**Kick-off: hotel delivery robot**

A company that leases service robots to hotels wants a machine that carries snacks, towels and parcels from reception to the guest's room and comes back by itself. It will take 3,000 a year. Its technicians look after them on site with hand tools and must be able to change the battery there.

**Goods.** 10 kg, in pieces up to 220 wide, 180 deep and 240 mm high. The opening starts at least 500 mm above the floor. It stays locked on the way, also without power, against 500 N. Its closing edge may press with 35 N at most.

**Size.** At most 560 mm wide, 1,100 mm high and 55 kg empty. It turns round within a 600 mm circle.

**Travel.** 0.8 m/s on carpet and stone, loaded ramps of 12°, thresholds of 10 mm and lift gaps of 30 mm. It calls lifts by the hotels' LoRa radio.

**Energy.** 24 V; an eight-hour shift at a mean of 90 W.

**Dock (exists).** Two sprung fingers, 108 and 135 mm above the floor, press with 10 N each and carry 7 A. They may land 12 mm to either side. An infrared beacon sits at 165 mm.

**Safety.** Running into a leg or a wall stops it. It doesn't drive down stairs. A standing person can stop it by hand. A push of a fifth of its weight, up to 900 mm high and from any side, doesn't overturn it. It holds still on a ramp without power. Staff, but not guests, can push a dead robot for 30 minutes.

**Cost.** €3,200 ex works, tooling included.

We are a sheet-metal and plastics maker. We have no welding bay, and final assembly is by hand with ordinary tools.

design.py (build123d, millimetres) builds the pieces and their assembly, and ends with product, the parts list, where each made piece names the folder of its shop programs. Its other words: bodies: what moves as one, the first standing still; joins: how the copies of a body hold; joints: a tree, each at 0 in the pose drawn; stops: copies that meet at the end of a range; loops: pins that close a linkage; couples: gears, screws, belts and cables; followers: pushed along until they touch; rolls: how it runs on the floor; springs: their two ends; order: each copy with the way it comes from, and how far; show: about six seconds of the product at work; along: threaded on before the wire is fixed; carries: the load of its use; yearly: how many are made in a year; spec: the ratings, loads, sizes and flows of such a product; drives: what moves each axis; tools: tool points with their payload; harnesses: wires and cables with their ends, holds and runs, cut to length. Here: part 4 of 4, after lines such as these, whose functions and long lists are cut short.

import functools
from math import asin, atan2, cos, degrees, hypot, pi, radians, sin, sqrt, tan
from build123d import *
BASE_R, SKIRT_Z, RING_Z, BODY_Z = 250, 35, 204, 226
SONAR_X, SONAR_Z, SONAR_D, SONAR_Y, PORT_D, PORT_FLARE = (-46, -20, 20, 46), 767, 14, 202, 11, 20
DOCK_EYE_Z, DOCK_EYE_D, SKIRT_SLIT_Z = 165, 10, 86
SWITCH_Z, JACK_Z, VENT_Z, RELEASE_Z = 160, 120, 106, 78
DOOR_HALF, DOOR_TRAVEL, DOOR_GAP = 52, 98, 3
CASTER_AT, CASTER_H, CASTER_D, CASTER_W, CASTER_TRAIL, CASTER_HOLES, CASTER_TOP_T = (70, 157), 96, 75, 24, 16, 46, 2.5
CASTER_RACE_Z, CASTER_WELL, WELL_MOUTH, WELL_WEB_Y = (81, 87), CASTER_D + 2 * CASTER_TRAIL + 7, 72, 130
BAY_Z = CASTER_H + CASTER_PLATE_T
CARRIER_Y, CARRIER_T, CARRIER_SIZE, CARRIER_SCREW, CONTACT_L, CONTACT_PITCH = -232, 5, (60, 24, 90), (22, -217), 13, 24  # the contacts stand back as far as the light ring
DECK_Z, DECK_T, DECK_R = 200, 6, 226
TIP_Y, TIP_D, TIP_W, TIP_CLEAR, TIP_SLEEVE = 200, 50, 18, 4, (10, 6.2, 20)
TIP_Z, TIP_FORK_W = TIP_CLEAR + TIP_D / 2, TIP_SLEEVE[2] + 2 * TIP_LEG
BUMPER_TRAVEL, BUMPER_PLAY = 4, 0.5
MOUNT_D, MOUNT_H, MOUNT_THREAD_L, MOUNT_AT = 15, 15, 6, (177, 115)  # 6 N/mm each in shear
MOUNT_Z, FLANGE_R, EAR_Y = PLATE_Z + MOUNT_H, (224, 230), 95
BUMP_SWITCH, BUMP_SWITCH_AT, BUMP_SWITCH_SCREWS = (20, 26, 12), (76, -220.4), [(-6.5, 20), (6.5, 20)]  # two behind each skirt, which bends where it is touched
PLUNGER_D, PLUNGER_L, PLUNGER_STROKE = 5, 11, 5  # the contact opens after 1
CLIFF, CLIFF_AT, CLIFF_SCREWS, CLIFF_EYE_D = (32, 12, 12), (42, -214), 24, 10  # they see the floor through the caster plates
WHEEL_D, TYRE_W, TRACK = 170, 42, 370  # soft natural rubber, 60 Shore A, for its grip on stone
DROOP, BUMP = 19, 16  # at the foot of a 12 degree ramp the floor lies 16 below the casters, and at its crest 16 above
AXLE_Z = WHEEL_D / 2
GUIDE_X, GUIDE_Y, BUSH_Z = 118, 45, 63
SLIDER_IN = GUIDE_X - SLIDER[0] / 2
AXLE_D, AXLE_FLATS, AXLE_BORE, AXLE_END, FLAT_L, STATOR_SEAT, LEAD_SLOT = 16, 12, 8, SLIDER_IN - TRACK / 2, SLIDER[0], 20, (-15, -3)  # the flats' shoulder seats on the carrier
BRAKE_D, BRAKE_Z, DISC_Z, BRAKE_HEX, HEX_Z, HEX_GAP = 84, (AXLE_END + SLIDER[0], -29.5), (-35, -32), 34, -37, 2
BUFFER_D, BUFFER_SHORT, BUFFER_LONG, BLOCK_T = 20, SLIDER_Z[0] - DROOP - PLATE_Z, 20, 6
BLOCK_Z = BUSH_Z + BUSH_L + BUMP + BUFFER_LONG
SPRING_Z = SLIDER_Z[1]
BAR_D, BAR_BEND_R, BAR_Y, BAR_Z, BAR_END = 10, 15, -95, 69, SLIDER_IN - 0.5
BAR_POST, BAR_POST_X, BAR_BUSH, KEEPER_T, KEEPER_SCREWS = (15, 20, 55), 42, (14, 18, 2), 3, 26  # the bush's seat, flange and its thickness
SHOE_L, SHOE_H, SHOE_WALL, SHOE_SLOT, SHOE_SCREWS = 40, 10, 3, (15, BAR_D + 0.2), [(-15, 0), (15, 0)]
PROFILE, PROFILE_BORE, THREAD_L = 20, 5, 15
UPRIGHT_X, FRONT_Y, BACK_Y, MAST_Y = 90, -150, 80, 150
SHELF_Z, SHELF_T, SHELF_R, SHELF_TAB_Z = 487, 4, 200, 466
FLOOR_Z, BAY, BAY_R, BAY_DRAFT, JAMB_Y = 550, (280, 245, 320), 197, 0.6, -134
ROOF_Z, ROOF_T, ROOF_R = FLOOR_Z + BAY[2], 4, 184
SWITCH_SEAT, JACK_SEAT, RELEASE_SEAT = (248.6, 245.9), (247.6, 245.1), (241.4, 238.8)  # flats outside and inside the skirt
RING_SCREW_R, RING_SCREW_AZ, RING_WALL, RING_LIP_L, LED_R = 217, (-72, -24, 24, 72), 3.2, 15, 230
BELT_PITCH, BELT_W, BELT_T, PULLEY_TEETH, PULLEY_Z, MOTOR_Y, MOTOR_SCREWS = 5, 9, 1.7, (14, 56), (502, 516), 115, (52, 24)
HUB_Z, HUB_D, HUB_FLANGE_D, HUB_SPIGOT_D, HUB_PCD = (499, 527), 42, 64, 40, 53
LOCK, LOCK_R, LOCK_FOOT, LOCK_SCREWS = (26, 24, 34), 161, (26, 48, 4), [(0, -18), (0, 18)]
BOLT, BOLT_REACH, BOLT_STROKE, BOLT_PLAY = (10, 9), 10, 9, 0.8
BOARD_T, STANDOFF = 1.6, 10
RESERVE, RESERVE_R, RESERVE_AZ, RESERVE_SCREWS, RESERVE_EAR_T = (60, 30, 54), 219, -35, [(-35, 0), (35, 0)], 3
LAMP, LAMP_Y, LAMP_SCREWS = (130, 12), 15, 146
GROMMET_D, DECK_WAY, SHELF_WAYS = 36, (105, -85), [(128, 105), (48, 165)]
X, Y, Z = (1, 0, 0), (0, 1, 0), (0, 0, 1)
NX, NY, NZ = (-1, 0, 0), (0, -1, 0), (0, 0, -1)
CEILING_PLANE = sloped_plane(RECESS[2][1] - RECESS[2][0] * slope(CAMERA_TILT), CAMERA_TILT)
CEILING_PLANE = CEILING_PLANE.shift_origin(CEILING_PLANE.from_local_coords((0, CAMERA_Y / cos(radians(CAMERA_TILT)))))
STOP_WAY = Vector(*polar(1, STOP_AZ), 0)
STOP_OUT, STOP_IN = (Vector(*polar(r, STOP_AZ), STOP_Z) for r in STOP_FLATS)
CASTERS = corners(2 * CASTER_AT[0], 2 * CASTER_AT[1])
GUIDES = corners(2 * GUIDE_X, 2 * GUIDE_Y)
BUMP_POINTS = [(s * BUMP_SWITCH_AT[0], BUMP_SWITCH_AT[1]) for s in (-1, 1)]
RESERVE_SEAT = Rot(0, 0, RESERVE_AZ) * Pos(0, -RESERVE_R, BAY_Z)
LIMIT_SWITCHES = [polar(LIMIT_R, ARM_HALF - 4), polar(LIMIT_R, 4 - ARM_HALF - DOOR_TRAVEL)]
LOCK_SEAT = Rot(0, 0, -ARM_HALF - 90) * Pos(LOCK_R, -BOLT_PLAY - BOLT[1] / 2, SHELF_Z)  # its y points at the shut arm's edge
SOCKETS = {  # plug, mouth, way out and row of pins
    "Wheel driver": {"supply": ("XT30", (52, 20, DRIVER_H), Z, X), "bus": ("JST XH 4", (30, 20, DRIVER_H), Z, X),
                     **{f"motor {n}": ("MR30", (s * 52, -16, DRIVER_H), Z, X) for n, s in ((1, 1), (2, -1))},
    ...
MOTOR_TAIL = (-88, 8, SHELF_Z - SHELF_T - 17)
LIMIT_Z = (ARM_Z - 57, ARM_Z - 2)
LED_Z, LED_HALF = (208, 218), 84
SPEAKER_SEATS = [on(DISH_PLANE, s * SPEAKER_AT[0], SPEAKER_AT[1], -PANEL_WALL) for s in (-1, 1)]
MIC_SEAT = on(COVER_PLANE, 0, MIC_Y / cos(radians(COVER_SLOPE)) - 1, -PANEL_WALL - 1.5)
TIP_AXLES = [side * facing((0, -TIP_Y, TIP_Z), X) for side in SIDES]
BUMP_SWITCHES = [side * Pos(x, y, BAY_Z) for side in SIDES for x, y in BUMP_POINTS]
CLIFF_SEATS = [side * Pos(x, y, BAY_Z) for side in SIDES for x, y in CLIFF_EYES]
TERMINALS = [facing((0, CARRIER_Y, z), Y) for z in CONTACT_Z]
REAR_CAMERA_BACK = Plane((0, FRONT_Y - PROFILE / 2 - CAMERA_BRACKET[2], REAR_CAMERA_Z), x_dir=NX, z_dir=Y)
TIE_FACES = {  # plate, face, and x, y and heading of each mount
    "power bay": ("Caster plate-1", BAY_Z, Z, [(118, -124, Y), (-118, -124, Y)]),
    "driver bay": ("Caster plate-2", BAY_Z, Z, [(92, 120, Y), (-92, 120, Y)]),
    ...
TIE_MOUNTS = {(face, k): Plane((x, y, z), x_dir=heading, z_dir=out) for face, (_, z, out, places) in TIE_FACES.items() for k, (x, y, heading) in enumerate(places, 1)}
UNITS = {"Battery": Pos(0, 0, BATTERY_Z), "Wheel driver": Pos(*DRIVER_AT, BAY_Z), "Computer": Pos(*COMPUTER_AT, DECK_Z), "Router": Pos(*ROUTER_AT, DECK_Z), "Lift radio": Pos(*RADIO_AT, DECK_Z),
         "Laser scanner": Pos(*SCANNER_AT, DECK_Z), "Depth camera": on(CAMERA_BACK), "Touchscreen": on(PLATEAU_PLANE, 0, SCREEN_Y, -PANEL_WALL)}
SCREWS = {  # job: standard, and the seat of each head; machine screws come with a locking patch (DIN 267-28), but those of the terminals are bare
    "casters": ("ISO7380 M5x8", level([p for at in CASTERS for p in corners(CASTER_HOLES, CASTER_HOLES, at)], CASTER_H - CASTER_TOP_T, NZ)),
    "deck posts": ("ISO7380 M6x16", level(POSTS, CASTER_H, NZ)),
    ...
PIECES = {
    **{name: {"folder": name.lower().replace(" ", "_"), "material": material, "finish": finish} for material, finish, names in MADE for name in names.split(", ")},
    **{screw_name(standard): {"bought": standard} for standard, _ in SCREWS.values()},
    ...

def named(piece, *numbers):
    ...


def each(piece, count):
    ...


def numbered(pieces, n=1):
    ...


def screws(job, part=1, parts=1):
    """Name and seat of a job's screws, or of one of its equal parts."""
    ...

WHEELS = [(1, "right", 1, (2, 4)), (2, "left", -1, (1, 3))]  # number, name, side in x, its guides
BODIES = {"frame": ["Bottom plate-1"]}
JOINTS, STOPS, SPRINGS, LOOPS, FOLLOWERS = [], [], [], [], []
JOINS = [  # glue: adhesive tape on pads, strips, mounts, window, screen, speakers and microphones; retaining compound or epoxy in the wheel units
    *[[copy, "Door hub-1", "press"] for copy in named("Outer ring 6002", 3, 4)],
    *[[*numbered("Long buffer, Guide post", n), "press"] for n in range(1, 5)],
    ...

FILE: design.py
for n, name, s, guides in WHEELS:
    BODIES[f"{name} carrier"] = [*numbered("Wheel carrier, Axle clamp, Bar shoe, Brake magnet, Axle, Cable bush, Stator, Wheel encoder, Wave washer, Inner ring 6002, Inner ring 6003", n),
                                 *named("Linear bearing", *guides), *screws("axle clamps", n, 2), *screws("brakes", n, 2), *screws("shoes", n, 2)]
    BODIES[f"{name} wheel"] = [*numbered("Drum, Hub cover, Hub cap, Brake disc, Tyre, Magnet ring, Code ring, Outer ring 6002, Outer ring 6003", n), *screws("hub covers", n, 2)]
    JOINS += [[*numbered(pair, n), how] for pair, how in (
        ("Stator, Axle", "press"), ("Outer ring 6002, Drum", "press"), ("Outer ring 6003, Hub cover", "press"), ("Hub cap, Drum", "press"),
        ("Cable bush, Axle", "press"), ("Wheel encoder, Stator", "glue"), ("Code ring, Hub cover", "glue"), ("Magnet ring, Drum", "glue"), ("Tyre, Drum", "overmould"))]
    JOINS += [[bush, f"Wheel carrier-{n}", "glue"] for bush in named("Linear bearing", *guides)]
    JOINTS += [{"name": f"{name} suspension", "type": "slide", "on": "frame", "moves": f"{name} carrier", "at": [s * GUIDE_X, GUIDE_Y, AXLE_Z], "axis": Z, "range": [-DROOP, BUMP]},
               {"name": f"{name} wheel", "type": "hinge", "on": f"{name} carrier", "moves": f"{name} wheel", "at": [s * TRACK / 2, 0, AXLE_Z], "axis": X}]
    STOPS += [{"joint": f"{name} suspension", "at": -DROOP, "between": numbered("Wheel carrier, Short buffer", n)},
              {"joint": f"{name} suspension", "at": BUMP, "between": numbered("Linear bearing, Long buffer", guides[0])}]
    SPRINGS += [{"copy": f"Suspension spring-{k}", "from": [f"{name} carrier", [*GUIDES[k - 1], SPRING_Z]], "to": ["frame", [*GUIDES[k - 1], BLOCK_Z]]} for k in guides]
    LOOPS += [{"between": [f"{name} carrier", "roll bar"], "at": [s * (SLIDER_IN - SHOE_H / 2), 0, BAR_Z], "axis": X, "type": "slot", "along": Y}]
BODIES["roll bar"] = ["Roll bar-1"]
JOINTS += [{"name": "roll bar", "type": "hinge", "on": "frame", "moves": "roll bar", "at": [BAR_POST_X, BAR_Y, BAR_Z], "axis": X}]
for n, (x, y) in enumerate(CASTERS, 1):
    BODIES[f"caster fork {n}"], BODIES[f"caster wheel {n}"] = [f"Caster fork-{n}"], [f"Caster wheel-{n}"]
    JOINTS += [{"name": f"caster swivel {n}", "type": "hinge", "on": "frame", "moves": f"caster fork {n}", "at": [x, y, sum(CASTER_RACE_Z) / 2], "axis": Z},
               {"name": f"caster wheel {n}", "type": "hinge", "on": f"caster fork {n}", "moves": f"caster wheel {n}", "at": [x, y - CASTER_TRAIL, CASTER_D / 2], "axis": X}]
BODIES["bumper"] = [*numbered("Door skirt, Sensor skirt, Vent grille, Main switch, Charging socket, Release switch, Thin nut M8, Panel nut M12"), "Panel nut-2",
                    *each("Skirt strap", 2), *each("Mount head", 4), *screws("straps"), *screws("mount heads")]
JOINTS += [{"name": "bumper", "type": "slide", "on": "frame", "moves": "bumper", "at": [*MOUNT_AT, MOUNT_Z - MOUNT_H / 2], "axis": Y, "range": [-BUMPER_TRAVEL, BUMPER_TRAVEL]}]
for n, skirt, inward in ((1, "Door skirt-1", 1), (2, "Sensor skirt-1", -1)):
    BODIES[f"tip wheel {n}"] = [f"Tip wheel-{n}"]
    JOINTS += [{"name": f"tip wheel {n}", "type": "hinge", "on": "frame", "moves": f"tip wheel {n}", "at": [0, -inward * TIP_Y, TIP_Z], "axis": X}]
    STOPS += [{"joint": "bumper", "at": inward * BUMPER_TRAVEL, "between": [skirt, f"Caster plate-{n}"]}]
    for k, point in enumerate(BUMP_POINTS, 2 * n - 1):
        BODIES[f"plunger {k}"] = [f"Switch plunger-{k}"]
        JOINTS += [{"name": f"plunger {k}", "type": "slide", "on": "frame", "moves": f"plunger {k}", "at": [inward * v for v in point] + [BAY_Z + BUMP_SWITCH[2] / 2],
                    "axis": (0, inward, 0), "range": [0, PLUNGER_STROKE]}]
        STOPS += [{"joint": f"plunger {k}", "at": at, "between": numbered("Switch plunger, Bumper switch", k)} for at in (0, PLUNGER_STROKE)]
        FOLLOWERS += [{"joint": f"plunger {k}", "between": [f"Switch plunger-{k}", skirt], "toward": -1}]
BODIES["lock bolt"] = ["Lock bolt-1"]
JOINTS += [{"name": "door lock", "type": "slide", "on": "frame", "moves": "lock bolt", "at": list((LOCK_SEAT * Pos(0, 0, LOCK[2])).position), "axis": NZ, "range": [0, BOLT_STROKE],
            "holds_by": numbered("Door lock, Lock bolt")}]  # the lock's own spring holds its bolt out
STOPS += [{"joint": "door lock", "at": at, "between": numbered("Lock bolt, Door lock")} for at in (0, BOLT_STROKE)]
BODIES["door"] = [*numbered("Door, Door arm, Door hub, Door pulley"), *named("Outer ring 6002", 3, 4), *screws("door arm"), *screws("door")]
BODIES["door motor"] = numbered("Door motor shaft, Clutch hub, Motor pulley, Set screw")
JOINTS += [{"name": "door", "type": "hinge", "on": "frame", "moves": "door", "at": [0, 0, sum(HUB_Z) / 2], "axis": NZ, "range": [0, DOOR_TRAVEL], "after": {"door lock": BOLT_STROKE}},
           {"name": "door motor", "type": "hinge", "on": "frame", "moves": "door motor", "at": [0, MOTOR_Y, SHELF_Z - 10], "axis": NZ}]
STOPS += [{"joint": "door", "at": at, "between": ["Door arm-1", sleeve]} for at, sleeve in zip((0, DOOR_TRAVEL), each("Stop sleeve", 2))]


# ================================================================ Order of assembly
def put(names, way=None, travel=60):
    return {"put": names.split(", ") if isinstance(names, str) else list(names), **({"from": [round(v, 4) for v in way], "travel": travel} if way else {})}


def screw_in(*job, travel=0):
    ways = {}
    for name, seat in screws(*job).items():
        ways.setdefault(tuple(round(v, 4) + 0 for v in Plane(seat).z_dir), []).append(name)
    return [put(names, way, travel or float(SCREWS[job[0]][0].split("x")[1]) + 4) for way, names in ways.items()]


def group(name, *steps):
    return {"group": name, "steps": list(steps)}


def wheel_unit(n, name, s, guides):
    out, inward, one = (s, 0, 0), (-s, 0, 0), lambda pieces: numbered(pieces, n)
    return [
        group(f"{name} rotor", put(one("Drum")), put(one("Tyre"), out), put(one("Magnet ring"), inward), put(one("Outer ring 6002, Inner ring 6002"), inward)),
        group(f"{name} cover", put(one("Hub cover")), put(one("Outer ring 6003, Inner ring 6003"), out), put(one("Code ring"), out)),
        group(f"{name} hub motor", put(one("Axle")), put(one("Stator"), out), put(one("Wheel encoder"), inward, 100), put(one("Cable bush"), inward), put(one("Wave washer"), out),
              put(f"@{name} rotor", out), put(f"@{name} cover", inward, 100), *screw_in("hub covers", n, 2), put(one("Hub cap"), out), put(one("Brake magnet, Brake disc"), inward, 80)),
        group(f"{name} wheel unit", put(one("Wheel carrier")), put(named("Linear bearing", *guides), Z), put(f"@{name} hub motor", Z, 100), put(one("Axle clamp"), Z), *screw_in("axle clamps", n, 2),
              *screw_in("brakes", n, 2), put(one("Bar shoe"), inward), *screw_in("shoes", n, 2)),
    ]


def caster_unit(n, *more):
    return [group(f"caster unit {n}", put(f"Caster plate-{n}"), put(named("Deck post", *range(4 * n - 3, 4 * n + 1)), Z), *screw_in("deck posts", n, 2), *more,
                  *[put(numbered("Bumper switch, Switch plunger", k), Z) for k in (2 * n - 1, 2 * n)], put(named("Cliff sensor", 2 * n - 1, 2 * n), Z), *screw_in("guards", n, 2),
                  put(f"Tip fork-{n}", NZ), *screw_in("tip forks", n, 2, travel=80), put(numbered("Tip wheel, Tip sleeve", n), NZ), *screw_in("tip axles", n, 2),
                  put(f"Lock nut M6-{n}", Plane(TIP_AXLES[n - 1]).z_dir),
                  *[put(numbered("Caster top, Caster fork, Caster wheel", k), NZ) for k in (2 * n - 1, 2 * n)], *screw_in("casters", n, 2, travel=110)),
            put(f"@caster unit {n}", Z, 200)]


def skirt_mounts(n):
    return [*[put(numbered("Mount foot, Mount head", k), NZ) for k in (2 * n - 1, 2 * n)], *screw_in("mount heads", n, 2)]


def stick_mounts(face):
    return put([f"Tie mount-{n}" for n, key in enumerate(TIE_MOUNTS, 1) if key[0] == face], TIE_FACES[face][2], 20)


def fit_board(n, name):
    return [put(named("Standoff", *range(4 * n - 3, 4 * n + 1)), Z, 20), put(name, Z, 20), *screw_in("boards", n, 3)]


UP_CEILING = CEILING_PLANE.z_dir
ORDER = [
    put("Bottom plate-1"), put(each("Guide post", 4) + each("Spacer", 6), Z), *screw_in("guides"), *screw_in("spacers"), put(each("Short buffer", 2), Z),
    group("bridge", put("Battery bridge-1"), put("Battery pad-1", NZ, 160)), put("@bridge", Z, 200), *screw_in("bridge"), put(each("Battery cheek", 2), Z, 200), *screw_in("cheeks"),
    *wheel_unit(*WHEELS[0]), *wheel_unit(*WHEELS[1]),
    group("running gear", put("Roll bar-1"), put(named("Bar bearing", 1, 2), Z), put(named("Bar bearing", 3, 4), NZ), put(each("Bar post", 2), Y, 120), put(each("Bar keeper", 2), NY),
          *screw_in("bar keepers"), put("@right wheel unit", X), put("@left wheel unit", NX)),
    put("@running gear", Z, 200), *screw_in("bar posts"),
    put(each("Long buffer", 4), Z), put(each("Suspension spring", 4), Z, 80), put(each("Upper block", 2), Z), *screw_in("upper blocks"),
    group("contacts", put("Contact carrier-1"), put(each("Charging contact", 2), NY), *screw_in("contacts"), put(named("Standoff", 13, 14), Y), put(each("Spring washer", 2), Y), *screw_in("terminals"),
          put("Docking sensor-1", Y)),
    *caster_unit(1, put("@contacts", NY), *screw_in("contact carrier"), put("Reserve pack-1", Z), *screw_in("reserve pack"), stick_mounts("power bay")),
    *caster_unit(2, stick_mounts("driver bay")), *screw_in("caster plates"),
    put("Battery-1", NZ, 170), put("Battery tray-1", NZ), *screw_in("battery tray"),
    put("Wheel driver-1", Z, 130), *screw_in("driver"), *fit_board(1, "Power board-1"),
    group("deck", put("Deck-1"), put("Deck grommet-1", Z), stick_mounts("deck"), stick_mounts("under deck"), put(each("Upright", 4), Z), *screw_in("uprights"),
          put(numbered("Laser scanner, Computer, Router, Lift radio"), Z), *screw_in("deck units"), *screw_in("computer"), *fit_board(2, "Control board-1"),
          group("rear camera", put("Camera bracket-1"), put("Depth camera-2", NY), *screw_in("rear camera")), put("@rear camera", NY), *screw_in("camera bracket")),
    put("@deck", Z), *screw_in("deck"),
    *[step for n in (1, 2) for step in (group(f"light ring {n}", put(f"Light ring-{n}"), put(f"LED strip-{n}", NZ)), put(f"@light ring {n}", Z, 320))], *screw_in("light ring"),
    group("sensor skirt", put("Sensor skirt-1"), put("Main switch-1, Charging socket-1, Vent grille-1, Release switch-1", Y), put("Panel nut-2, Thin nut M8-1, Panel nut M12-1", NY), *skirt_mounts(2)),
    group("door skirt", put("Door skirt-1"), *skirt_mounts(1)),
    put("@sensor skirt", Y, 260), put("@door skirt", NY, 260), put(each("Skirt strap", 2), NZ), *screw_in("straps"), *screw_in("mount feet"),
    put(each("Side rail", 2), Z), *screw_in("rails"),
    group("drive shelf", put("Drive shelf-1"), put(each("Grommet", 2), Z), stick_mounts("shelf"), stick_mounts("under shelf"),
          put("Door lock-1, Lock bolt-1", Z), *screw_in("door lock"), put(each("Mast", 2) + each("Shelf post", 4) + each("Door rest", 2), Z), *screw_in("shelf posts"),
          put("Spindle foot-1", Z), put("Door spindle-1", Z), *screw_in("spindle"), put(each("Stop sleeve", 2), Z),
          put(each("Door sensor", 2), Z), put(named("Thin nut M12", 1, 2), NZ), put(named("Thin nut M12", 3, 4), Z),
          put("Door motor-1, Door motor shaft-1", NZ), *screw_in("door motor"), put("Motor pulley-1, Clutch hub-1", Z), put("Set screw-1", Y)),
    put("@drive shelf", Z, 320), *screw_in("drive shelf"), *screw_in("shelf tabs"),
    group("door hub", put("Door hub-1"), put(numbered("Outer ring 6002, Inner ring 6002", 3), NZ), put("Spindle sleeve-1", Z), put(numbered("Outer ring 6002, Inner ring 6002", 4), Z),
          put("Door pulley-1", NZ), put("Door arm-1", Z), *screw_in("door arm")),
    {"put": ["Belt-1"], "path": [[0, 25, 0], [0, 0, 60]]}, put("@door hub", Z),  # the motor is slid in until the hub is on, then drawn out and tightened
    put("Spindle sleeve-2", Z), put("Cargo shelf-1", Z), *screw_in("cargo shelf"), *fit_board(3, "Door board-1"),
    group("sensor panel", put("Sensor panel-1"), put(each("Sonar", 4), NY), put("Stop button-1", STOP_WAY, 35), put("Panel nut-1", -STOP_WAY, 35)),
    put("@sensor panel", Y, 160), *screw_in("sensor panel"),
    group("liner", put("Liner-1"), put("Jamb seal-1", X), put("Jamb seal-2", NX)), put("@liner", Z, 400), *screw_in("liner", travel=340),
    group("roof", put("Roof-1"), put(each("Clip socket", 4) + ["Compartment lamp-1"], Z), stick_mounts("roof"), *screw_in("lamp"), put("Depth camera-1", -UP_CEILING), *screw_in("camera")),
    put("@roof", Z, 80), *screw_in("roof"), *screw_in("liner ears"),
    put("Door-1", NY, 150), *screw_in("door", travel=40), put(each("Door guide", 5), Z), *screw_in("door guides"),
    group("shield", put("Shield-1"), put("Crescent window-1", NY)), put("@shield", NY, 100), *screw_in("shield"),
    put("Door shell-1", NY, 260), *screw_in("shells", 1, 2),
    group("head", put("Top cover-1"), put(each("Insert", 6), NZ), put("Touchscreen-1", NZ, 120), put(each("Speaker", 2) + ["Microphone array-1"], NZ, 140),
          put("Screen pad-1", NZ), put("Screen bracket-1", NZ), *screw_in("screen bracket"), put(each("Head post", 2) + each("Ball stud", 4), NZ)),
    put("@head", Z, 140), *screw_in("top cover", travel=200),
    put("Sensor shell-1", Y, 260), *screw_in("shells", 2, 2), put("Side strip-1", X), put("Side strip-2", NX),
]


# ================================================================ Wiring
PINS = {  # each plug's nets from pin 1 on
    "battery": "GND VBAT",
    "driver supply": "GND VDRIVE",
    "battery bus": "CANH CANL",
    "driver bus": "CANH CANL GND STOP",
    "brake": "BRAKE GND",
    "contacts": "DOCK+ GND",
    "docking sensor": "+5V BEACON GND",
    "panel": "SWITCH +24V GND JACK+ STANDBY RELEASE",
    "ring": "+24V RING",
    "reserve": "RESERVE GND",
    **{f"guards {n}": f"BUMP{n} GND +5V CLIFF{2 * n - 1} GND +5V CLIFF{2 * n} GND" for n in (1, 2)},
    "link": "+24V STOP COIL RING FREE PRIME CANH GND +5V BEACON PERMIT DOCKED RELEASED CANL",
    "computer": "+12V PC_TX GND PC_RX",
    "12 V": "+12V GND",
    "radio": "+5V RADIO_TX RADIO_RX GND",
    "trunk": "+24V STOP CANH GND PERMIT CANL",
    "door motor": "MOTOR_B MOTOR_A",
    "door encoder": "+5V TURN_A TURN_B GND",
    "door sensor 1": "+12V END1 GND",
    "door sensor 2": "+12V END2 GND",
    "sonars": " ".join(f"+5V SONAR{n} GND" for n in range(1, 5)),
    "stop": "+24V STOP +24V VDOOR PERMIT GND",
    "lock": "+12V LOCK",
    "lamp": "+12V LAMP",
    "phases": "U V W",
    "encoder": "+5V HALL_U HALL_V HALL_W COUNT_A COUNT_B HEAT GND",
    "speaker": "SOUND+ SOUND-",
    "microphones": "+5V D- D+ GND",
}
COLOURS = {"GND": "black", "+12V": "yellow", "+5V": "orange", **dict.fromkeys(("VBAT", "RESERVE", "VDRIVE", "DOCK+", "JACK+", "+24V"), "red")}
SIGNAL_COLOURS = ("blue", "white", "green", "brown", "grey", "violet", "pink")


def on_board(board, ref, **words):
    return {"board": f"{board} board-1", "ref": ref, **words}


def plug(unit, socket, copy=1, seat=None, **words):
    (by, at, out, row), frame = SOCKETS[unit][socket], seat or Plane(UNITS[unit])
    way = lambda v: tuple(frame.from_local_coords(v) - frame.origin)
    return {"on": f"{unit}-{copy}", "by": by, "at": tuple(frame.from_local_coords(at)), "out": way(out), "row": way(row), **words}


def lead(copy, at, out, by="lead", **words):
    return {"on": copy, "by": by, "at": tuple(at), "out": tuple(out), **words}


def lead_under(copy, seat, at):
    return lead(copy, Plane(seat).from_local_coords(at), -Plane(seat).z_dir)


def tie(copy, at, along):
    return {"tie": copy, "at": at, "along": along}


def mount_tie(face, k, bundle):
    seat = TIE_MOUNTS[face, k]
    return tie(f"Tie mount-{list(TIE_MOUNTS).index((face, k)) + 1}", tuple(seat.from_local_coords((0, 0, 5 + bundle / 2))), tuple(seat.x_dir))


def fork(at, along):
    return {"at": at, "along": along}


def wires(kind, start, ends, size, amps):
    """A plug's wires, shared evenly among the ends that they run to, or with an end named for each; amps is the current of its supply pins."""
    nets, ends = PINS[kind].split(), ends.split()
    share = len(nets) // len(ends)
    goals = [ends[k // share] for k in range(len(nets))]
    return [[net, f"{start}.{k + 1}", f"{goal}.{goals[:k + 1].count(goal)}", f"{size} {COLOURS.get(net, SIGNAL_COLOURS[k % 7])}", amps if net in COLOURS or share < 3 or kind == "phases" else 0.02]
            for k, (net, goal) in enumerate(zip(nets, goals))]


def harness(name, after, ends, holds, runs, *wiring, cables=()):
    """The CAN lines among the wires run as a twisted pair."""
    singles = [wire for part in wiring for wire in part if not wire[0].startswith("CAN")]
    pair = [(net, a.split("."), b.split(".")) for part in wiring for net, a, b, _, _ in part if net.startswith("CAN")]
    if pair:
        cores = [[net, a[1], b[1], colour, 0.02] for (net, a, b), colour in zip(pair, ("yellow", "green"))]
        cables = [{"kind": "2x0.22 twisted pair", "d": 2.8, "from": pair[0][1][0], "to": pair[0][2][0], "cores": cores}]
    return {"name": name, "after": after, "ends": ends, "holds": holds, "runs": runs, "wires": singles, "cables": list(cables)}


def jumper(name, after, a, b, way, kind, size, amps, cover="twisted", **holds):
    return harness(name, after, {"a": a, "b": b}, holds, [{"via": ["a", *way, "b"], **({"cover": cover} if cover else {})}], wires(kind, "a", "b", size, amps))


def patch_cable(name, after, a, b, way, kind="Cat6 slim patch cable", amps=0.05, **holds):
    return harness(name, after, {"a": a, "b": b}, holds, [["a", *way, "b"]], cables=[{"kind": kind, "d": PATCH_D, "from": "a", "to": "b", "amps": amps}])


def covered(cover, *via):
    return {"via": list(via), "cover": cover}


def motor_leads(n, name, s, _):
    """Soldered in the motor and led out through its axle; the housings go on after threading."""
    hub = lambda r, z: (s * (TRACK / 2 + z), 0, AXLE_Z + r)
    ends = {"coils": lead(f"Stator-{n}", hub(23, -1), (-s * 0.9, 0, -0.4), "solder", row=Y),
            "halls": lead(f"Wheel encoder-{n}", hub(24, -10.8), NZ, "solder", row=Y),
            "power": plug("Wheel driver", f"motor {n}", after="Wheel driver-1", fitted_in_place=True),
            "signal": plug("Wheel driver", f"encoder {n}", after="Wheel driver-1", fitted_in_place=True)}
    holds = {"hub": fork(hub(12, -7.5), NZ),
             "bush": {"by": f"Cable bush-{n}", "at": hub(0, AXLE_END + 3), "along": (-s, 0, 0)},
             "tie": {**mount_tie("driver bay", n, 5), "after": "@caster unit 2"},
             "fork": fork((s * 74, 148, 162), (-s * 0.8, -0.5, 0.3))}
    runs = [["coils", 13, "hub"], ["halls", 12, "hub"], covered("sleeve", "hub", 83, hub(3, -10), hub(-1, -20), "bush"),
            covered("sleeve", "bush", 150, (s * 76, 22, 88), (s * 86, 80, 108), "tie", 85, (s * 92, 154, 132), "fork"), ["fork", 35, "power"], ["fork", 60, "signal"]]
    return harness(f"{name.title()} motor leads", f"Cable bush-{n}", ends, holds, runs,
                   wires("phases", "power", "coils", "AWG18 PTFE flex", 7), wires("encoder", "signal", "halls", "AWG28 PTFE flex", 0.05))


def brake_lead(n, name, s, _):
    """It arches from the brake's rim to the caster plate, with slack for the suspension."""
    out = Vector(0, -cos(radians(40)), sin(radians(40)))
    rim = Vector(s * (TRACK / 2 + BRAKE_Z[0] + 9), 0, AXLE_Z) + out * BRAKE_D / 2
    return jumper(f"{name.title()} brake lead", BASE_BUILT, lead(f"Brake magnet-{n}", rim, out), on_board("Power", f"J{10 + n}"),
                  [110, (s * 141, -62, 128), "t", 125, (s * 108, -160, 128), (s * 85, -163, 152)], "brake", "AWG24 silicone", 0.46, "sleeve", t=mount_tie("power bay", n, 3.5))


def guard_leads(n, name, branches, way, **holds):
    """From one end's two bumper switches, in series, and its cliff sensors, through the deck's grommet, to the control board."""
    top = lambda seat, x, y: (seat * Pos(x, y, CLIFF[2])).position
    ends = {"board": on_board("Control", f"J{6 + n}", after="@deck"),
            **{f"switch{k}": lead(f"Bumper switch-{2 * n - 2 + k}", top(BUMP_SWITCHES[2 * n - 3 + k], 0, 10), Z) for k in (1, 2)},
            **{f"cliff{k}": lead(f"Cliff sensor-{2 * n - 2 + k}", top(CLIFF_SEATS[2 * n - 3 + k], 0, 0), Z) for k in (1, 2)}}
    return harness(f"{name} guard leads", "@deck", ends, holds, [*branches, covered("braid", "fork", *way, "board")],
                   wires(f"guards {n}", "board", "switch1 switch2 " + "cliff1 " * 3 + "cliff2 " * 3, "AWG26", 0.02), [[f"SERIES{n}", "switch1.2", "switch2.2", "AWG26 pink", 0.02]])


PATCH_D, BLOCK_MID, BASE_BUILT = 3.8, BLOCK_Z + BLOCK_T / 2, list(screws("boards", 1, 3))[-1]
POST_IN, POST_OUT = UPRIGHT_X - PROFILE / 2, UPRIGHT_X + PROFILE / 2

# Rails
#   VBAT    24 V 30 Ah from the battery (30 A fuse inside); charged at 7 A through the contacts or at 2 A through the socket, by diodes and a 10 A fuse
#   VDRIVE  24 V 13.5 A through a 15 A fuse and the drive relay to the wheel driver and the brakes' switch
#   RESERVE 24 V 0.8 Ah from the reserve pack, for the brakes alone; topped up from the contacts at 0.08 A at most
#   BRAKE   24 V 0.9 A from VDRIVE through that switch, or from RESERVE through the main and release switches, each by a resettable fuse
#   +24V    24 V 2.2 A through a 3 A fuse and the main switch: light ring, both 12 V converters and the stop loop
#   VDOOR   24 V 1 A through the stop button to the door motor's bridge
#   +12V    2.4 A on the control board (computer, cameras, scanner, router) and 1.2 A on the door board (screen, lamp, lock, door sensors); +5V 0.5 A and +3V3 on each
# Each wheel motor and its encoder: wheel driver, by its motor leads. Each brake: power board, by its lead; its springs apply it whenever VDRIVE is off.
# Release switch: by the panel leads, behind the main switch's second pole; its key lifts the brakes for pushing, and the controller won't drive while it is on.
# Door motor, its encoder, the door sensors and the lock: door board, by the door drive, shut sensor and lock leads.
# Bumper switches and cliff sensors: control board, by the guard leads. Each holds its input low while all is clear, so a broken wire stops the drive too.
# Stop button: door board, by the stop lead; one contact opens the wheel driver's quick-stop input and drops the drive relay, through trunk, link and driver feed;
# the second cuts VDOOR; the third opens PERMIT, without which the release switch can't lift the brakes.
# Sonars and lamp: door board, by the mast harness. Docking sensor, the contacts' voltage and the battery's CAN port: control board, through power board and link.
# Scanner, screen and router: computer, by Ethernet. Both cameras: computer, by USB.
BASE_HARNESSES = [
    *[leads(*wheel) for leads in (motor_leads, brake_lead) for wheel in WHEELS],
    jumper("Battery lead", BASE_BUILT, on_board("Power", "J1"), plug("Battery", "power"), [56], "battery", "AWG12 silicone", 16, None),
    jumper("Battery bus", BASE_BUILT, on_board("Power", "J10"), plug("Battery", "data"), [120], "battery bus", "AWG24", 0.05, None),
    jumper("Reserve lead", BASE_BUILT, on_board("Power", "J13"), lead("Reserve pack-1", (RESERVE_SEAT * Pos(0, 0, RESERVE_EAR_T + RESERVE[2])).position, Z), [100], "reserve", "AWG22", 0.92),
    harness("Driver feed", BASE_BUILT,
            {"out": on_board("Power", "J2"), "can": on_board("Power", "J9"), "supply": plug("Wheel driver", "supply"), "bus": plug("Wheel driver", "bus")},
            {"front": fork((86, -128, 160), (0.45, 0.9, 0)), "back": fork((76, 172, 176), (-0.95, 0.3, 0)),
             "t1": tie("Upper block-1", (SLIDER_IN - 4, -22, BLOCK_MID), Y), "t2": tie("Upper block-1", (SLIDER_IN - 4, 22, BLOCK_MID), Y)},
            [["out", 54, "front"], ["can", 75, "front"], covered("braid", "front", 115, "t1", 45, "t2", 165, (100, 130, 174), "back"), ["back", 43, "supply"], ["back", 70, "bus"]],
            wires("driver supply", "out", "supply", "AWG16 silicone", 12.5), wires("driver bus", "can", "bus", "AWG24", 0.05)),
    harness("Charging leads", "Spring washer-2",
            {"board": on_board("Power", "J3", after=BASE_BUILT),
             **{end: lead(post, (seat * Pos(0, 0, STANDOFF)).position, (-0.7, 0, 0.7), "ring M3", row=Y) for end, post, seat in zip(("minus", "plus"), named("Standoff", 13, 14), TERMINALS)}},
            {"fork": fork((-22, -196, 158), Y)},
            [["board", 45, "fork"], ["fork", 37, "plus"], ["fork", 55, "minus"]],
            wires("contacts", "board", "plus minus", "AWG18 silicone", 7)),
    jumper("Docking sensor lead", BASE_BUILT, on_board("Power", "J6"), lead("Docking sensor-1", (0, CARRIER_Y + CARRIER_T + 8, DOCK_EYE_Z), Y),
           [85], "docking sensor", "AWG26", 0.02),
    jumper("Link", "@deck", on_board("Power", "J5"), on_board("Control", "J1"),
           [295, (56, -165, 174), (96, -105, 178), (*DECK_WAY, DECK_Z), (80, -90, 260)], "link", "AWG22", 2, "braid"),
    guard_leads(1, "Door-side", [["switch1", 68, "pair"], ["cliff1", 40, "pair"], ["pair", 108, (10, -206, 146), (42, -214, 150), "fork"], ["switch2", 50, "fork"], ["cliff2", 60, "fork"]],
                [85, "t1", 145, (113, -104, 180), (112, -92, DECK_Z), "t2", 68], pair=fork((-30, -212, 146), (0.9, 0, 0.4)),
                fork=fork((72, -208, 158), (0.6, 0.5, 0.6)), t1=mount_tie("under deck", 5, 4.5), t2=tie("Upright-2", (UPRIGHT_X, FRONT_Y + 12.5, 232), (-0.9, 0, 0.4))),
    guard_leads(2, "Sensor-side", [["switch1", 103, "fork"], ["switch2", 115, "fork"], ["cliff1", 75, "fork"], ["cliff2", 85, "fork"]],
                [75, "t1", 130, "t2", 80, "t3", 125, (112, -79, DECK_Z), "t4", 66], fork=fork((8, 198, 172), (0.1, -0.8, 0.6)),
                **{f"t{k}": mount_tie("under deck", 5 + k, 4.5) for k in (1, 2, 3)}, t4=tie("Upright-2", (UPRIGHT_X, FRONT_Y + 12.5, 244), (-0.9, 0, 0.4))),
    jumper("Door-side ring lead", "@light ring 1", on_board("Power", "J7"), lead("LED strip-1", (0, -LED_R - 1.4, LED_Z[0]), NZ, row=X),
           [135, (-30, -182, 175), (-8, -215, 188)], "ring", "AWG24", 0.13),
    jumper("Sensor-side ring lead", "@light ring 2", on_board("Power", "J8"), lead("LED strip-2", (0, LED_R + 1.4, LED_Z[0]), NZ, row=X),
           [125, (-72, -145, 175), "t1", 118, "t2", 122, "t3", 150, (-12, 218, 184)], "ring", "AWG24", 0.13,
           **{f"t{k}": mount_tie("under deck", k, 3) for k in (1, 2, 3)}),
    harness("Panel leads", "@sensor skirt",
            {"board": on_board("Power", "J4", fitted_in_place=True), "switch": lead("Main switch-1", (0, SWITCH_SEAT[0] - 24, SWITCH_Z), NY),
             "jack": lead("Charging socket-1", (0, JACK_SEAT[0] - 13, JACK_Z), NY), "release": lead("Release switch-1", (0, RELEASE_SEAT[0] - 11, RELEASE_Z + 5.2), Z)},
            {"t1": tie("Upper block-2", (4 - SLIDER_IN, -22, BLOCK_MID), Y), "t2": tie("Upper block-2", (4 - SLIDER_IN, 22, BLOCK_MID), Y), "t3": mount_tie("under deck", 4, 8),
             "fork": fork((-20, 190, 160), (0.6, 0.7, -0.4))},
            [covered("braid", "board", 150, (-80, -110, 160), "t1", 45, "t2", 100, "t3", 135, (-80, 165, 172), "fork"),
             ["fork", 43, "switch"], ["fork", 70, "jack"], ["fork", 100, (-10, 229, 115), "release"]],
            wires("panel", "board", "switch switch jack jack switch release", "AWG18", 2.2), [["ARMED", "switch.4", "release.2", "AWG18 pink", 0.92]]),
]

DECK_HARNESSES = [
    jumper("Computer lead", "Control board-1", on_board("Control", "J2"), plug("Computer", "supply"), [80, (-35, -78, 248)], "computer", "AWG22", 1.6),
    jumper("Scanner lead", "Control board-1", on_board("Control", "J3"), plug("Laser scanner", "supply"),
           [130, (-68, -78, 240), "t1", 123, (-108, 80, 207), "t2", 135, (-85, 177, 214)], "12 V", "AWG24", 0.35,
           t1=mount_tie("deck", 1, 3), t2=mount_tie("deck", 2, 3)),
    jumper("Router lead", "Control board-1", on_board("Control", "J4"), plug("Router", "supply"), [95, (-72, -100, 236)], "12 V", "AWG24", 0.25),
    jumper("Radio lead", "Control board-1", on_board("Control", "J5"), plug("Lift radio", "port"), [145, (75, -130, 238), (140, -122, 218)], "radio", "AWG26", 0.1),
    patch_cable("Scanner Ethernet", "Control board-1", plug("Computer", "scanner"), plug("Laser scanner", "data"), [90, "t", 133], t=mount_tie("deck", 3, PATCH_D)),
    patch_cable("Router Ethernet", "Control board-1", plug("Computer", "router"), plug("Router", "data"), [80]),
    patch_cable("Rear camera USB", "@rear camera", plug("Computer", "rear camera"), plug("Depth camera", "data", 2, REAR_CAMERA_BACK),
                [160, (-20, -105, 262), "t", 110], "USB cable", 0.4, t=tie("Upright-1", (2 - POST_IN, FRONT_Y + 6, 305), Z)),
]
BODY_HARNESSES = [
    jumper("Trunk", "Door board-1", on_board("Control", "J6"), on_board("Door", "J1"),
           [100, "t1", 81, "t2", 157, (108, -108, 452), "t3", 88, "t4", 274, (131, 92, 464), (130, 111, SHELF_Z), (120, 106, 565), (82, 102, 602)],
           "trunk", "AWG22", 1, "braid",
           t1=tie("Upright-2", (UPRIGHT_X, FRONT_Y + 13, 310), Z), t2=tie("Upright-2", (UPRIGHT_X, FRONT_Y + 13, 390), Z),
           t3=mount_tie("under shelf", 1, 5.5), t4=mount_tie("under shelf", 2, 5.5)),
    jumper("Shut sensor lead", "Door board-1", on_board("Door", "J3", keyed="a numbered sleeve"), lead("Door sensor-1", (*LIMIT_SWITCHES[0], LIMIT_Z[0]), NZ),
           [234, (80, 88, 585), (116, 94, 555), (123, 98, SHELF_Z), (115, 82, 468), "t1", 93, "t2", 90, (96, -100, 454)], "door sensor 1", "AWG24", 0.02, "sleeve",
           t1=mount_tie("under shelf", 4, 3.5), t2=mount_tie("under shelf", 3, 3.5)),
    harness("Door drive", "Door board-1",
            {"bridge": on_board("Door", "J2"), "input": on_board("Door", "J4", keyed="a numbered sleeve"), "count": on_board("Door", "J9"),
             "motor": lead("Door motor-1", Vector(MOTOR_TAIL) + (14, MOTOR_Y + 15.5, 0), Y), "encoder": lead("Door motor-1", Vector(MOTOR_TAIL) + (4, MOTOR_Y + 15.5, 0), Y),
             "sensor": lead("Door sensor-2", (*LIMIT_SWITCHES[1], LIMIT_Z[0]), NZ)},
            {"t": mount_tie("under shelf", 5, 5.5), "fork": fork((38, 142, 580), (0, -0.6, 0.8))},
            [["motor", 60, "t"], ["encoder", 70, "t"], ["sensor", 125, (-98, 130, 447), (-70, 160, 466), "t"], covered("braid", "t", 184, (20, 160, 468), (40, 160, SHELF_Z), "fork"),
             ["fork", 33, "bridge"], ["fork", 36, "input"], ["fork", 55, "count"]],
            wires("door motor", "bridge", "motor", "AWG22", 0.5), wires("door encoder", "count", "encoder", "AWG26", 0.02), wires("door sensor 2", "input", "sensor", "AWG24", 0.02)),
    jumper("Lock lead", "Door board-1", on_board("Door", "J10"), lead("Door lock-1", (LOCK_SEAT * Pos(-LOCK[0] / 2, 0, 8)).position, -Plane(LOCK_SEAT).x_dir),
           [145, (-46, 132, 585), (-48, 146, 540), "t3", 85, (-42, 88, 494), "t2", 108, "t1", 75], "lock", "AWG24", 0.25, "sleeve", **{f"t{k}": mount_tie("shelf", k, 3.5) for k in (1, 2, 3)}),
    jumper("Stop lead", "@sensor panel", on_board("Door", "J6"), lead("Stop button-1", STOP_OUT - STOP_WAY * 22 - Vector(0, 0, 7.5), NZ),
           [160, (48, 76, 595), (98, 128, 630), "t1", 85, "t2", 105], "stop", "AWG24", 0.5, "sleeve",
           **{f"t{k}": tie("Mast-2", (POST_OUT + 2.5, MAST_Y - 6, z), Z) for k, z in ((1, 665), (2, 745))}),
    harness("Mast harness", "@roof",
            {"echo": on_board("Door", "J5"), "light": on_board("Door", "J7"), "feed": on_board("Door", "J8"),
             **{f"sonar{n}": lead(f"Sonar-{n}", (x, SONAR_Y - 18, SONAR_Z), NY) for n, x in enumerate(SONAR_X, 1)},
             "screen": plug("Touchscreen", "supply"),
             "lamp": lead("Compartment lamp-1", (-48, LAMP_Y + LAMP[1] / 2 + 4, ROOF_Z + ROOF_T + 3), Y)},
            {"foot": fork((-30, 124, 620), (-0.4, 0.2, 0.9)), "row": fork((-20, 148, 745), (0.8, 0.3, 0.5)), "top": fork((-58, 136, 865), Z),
             "t1": tie("Mast-1", (4 - POST_IN, MAST_Y, 690), Z), "t2": tie("Mast-1", (3 - POST_IN, MAST_Y - 4, 800), Z), "t3": mount_tie("roof", 1, 3)},
            [["echo", 65, "foot"], ["light", 65, "foot"], ["feed", 80, "foot"],
             covered("braid", "foot", 95, "t1", 113, "t2", 75, "top"), covered("braid", "t1", 90, "row"),
             *[["row", length, f"sonar{n}"] for n, length in enumerate((55, 45, 65, 90), 1)],
             ["top", 125, "screen"], ["top", 67, (-51, 118, 884), "t3", 65, "lamp"]],
            wires("sonars", "echo", "sonar1 sonar2 sonar3 sonar4", "AWG26", 0.02),
            wires("lamp", "light", "lamp", "AWG24", 0.17), wires("12 V", "feed", "screen", "AWG24", 0.7)),
    patch_cable("Camera USB", "@roof", plug("Computer", "camera"), plug("Depth camera", "data"),
                [215, (128, -4, 255), (90, 52, 310), "t1", 295, (58, 150, 440), (52, 173, SHELF_Z), "t2", 145, "t3", 145, (36, 128, 840)], "USB cable", 0.4,
                t1=tie("Upright-4", (POST_IN - 2, BACK_Y - 6, 370), Z),
                t2=tie("Mast-2", (POST_IN - 2, MAST_Y + 6, 615), Z), t3=tie("Mast-2", (POST_IN - 2, MAST_Y + 6, 758), Z)),
    patch_cable("Screen Ethernet", "@roof", plug("Computer", "screen"), plug("Touchscreen", "data"),
                [150, (124, 30, 245), "t1", 378, (88, 118, 415), (57, 160, SHELF_Z), (68, 137, 560), "t2", 143, "t3", 190, (62, 134, 870)],
                t1=tie("Upright-4", (POST_OUT + 2, BACK_Y + 6, 312), Z),
                t2=tie("Mast-2", (UPRIGHT_X - 4, MAST_Y - 12, 640), Z), t3=tie("Mast-2", (UPRIGHT_X - 4, MAST_Y - 12, 780), Z)),
]
HEAD_HARNESSES = [
    *[jumper(f"Speaker lead {n}", "Screen bracket-1", plug("Touchscreen", f"speaker {n}"), lead(f"Speaker-{n}", (seat * Pos(13 * inward, 0, -10)).position, (inward, 0, 0)), [80], "speaker", "AWG24", 0.5)
      for n, seat, inward in zip((1, 2), SPEAKER_SEATS, (1, -1))],
    jumper("Microphone lead", "Screen bracket-1", plug("Touchscreen", "microphones"), lead_under("Microphone array-1", MIC_SEAT, (0, 12, -5)),
           [115], "microphones", "AWG26", 0.1),
]

product = {
    "name": "Hotel delivery robot",
    "yearly": 3000,
    "pieces": PIECES,
    "bodies": BODIES,
    "joins": JOINS,
    "joints": JOINTS,
    "stops": STOPS,
    "springs": SPRINGS,
    "loops": LOOPS,
    "followers": FOLLOWERS,
    "couples": [{"follows": "door motor", "drive": "door", "between": ["Motor pulley-1", "Door pulley-1"], "belt": "Belt-1"}],
    "drives": [
        *[{"joint": f"{name} wheel", "by": numbered("Stator, Magnet ring", n), "rated": 6, "peak": 15, "speed": 610, "brake": True} for n, name, _, _ in WHEELS],
        {"joint": "door", "by": ["Door motor-1", "Door motor shaft-1"], "rated": 4, "peak": 4, "speed": 45, "brake": False},
        {"joint": "door lock", "by": ["Door lock-1", "Lock bolt-1"], "rated": 4, "peak": 8, "speed": 100, "brake": False},
    ],
    "tools": [{"on": "Liner-1", "at": [0, BAY[1] / 2 - BAY_R, FLOOR_Z], "payload_kg": 10}],
    "rolls": {"along": Y, "wheels": [[f"{name} wheel", f"Tyre-{n}"] for n, name, _, _ in WHEELS] + [[f"caster wheel {n}", f"Caster wheel-{n}"] for n in range(1, 5)]},
    "carries": [{"on": ["Liner-1"], "newtons": 100}],
    "harnesses": BASE_HARNESSES + DECK_HARNESSES + BODY_HARNESSES + HEAD_HARNESSES,
    "order": ORDER,
    "show": [
        {"move": {"roll": 600}, "seconds": 1.5},
        {"move": {"right suspension": 10}, "seconds": 0.3},
        {"move": {"right suspension": 0}, "seconds": 0.3},
        {"move": {"bumper": -BUMPER_TRAVEL}, "seconds": 0.2},
        {"move": {"bumper": 0}, "seconds": 0.2},
        {"move": {"door lock": BOLT_STROKE}, "seconds": 0.2},
        {"move": {"door": DOOR_TRAVEL}, "seconds": 2.2},
        {"light": True, "seconds": 0.8},
        {"move": {"door": 0}, "seconds": 2.2},
        {"move": {"door lock": 0}, "seconds": 0.2},
        {"move": {"roll": 0, **{f"caster swivel {n}": 180 for n in range(1, 5)}}, "seconds": 1.5},
    ],
    "spec": {"size": [2 * BASE_R, 2 * BASE_R, 970], "grams": 47000, "volts": 24, "watts": 90, "run_hours": 8},  # 90 W is the mean over a shift; it draws 375 W at most
}
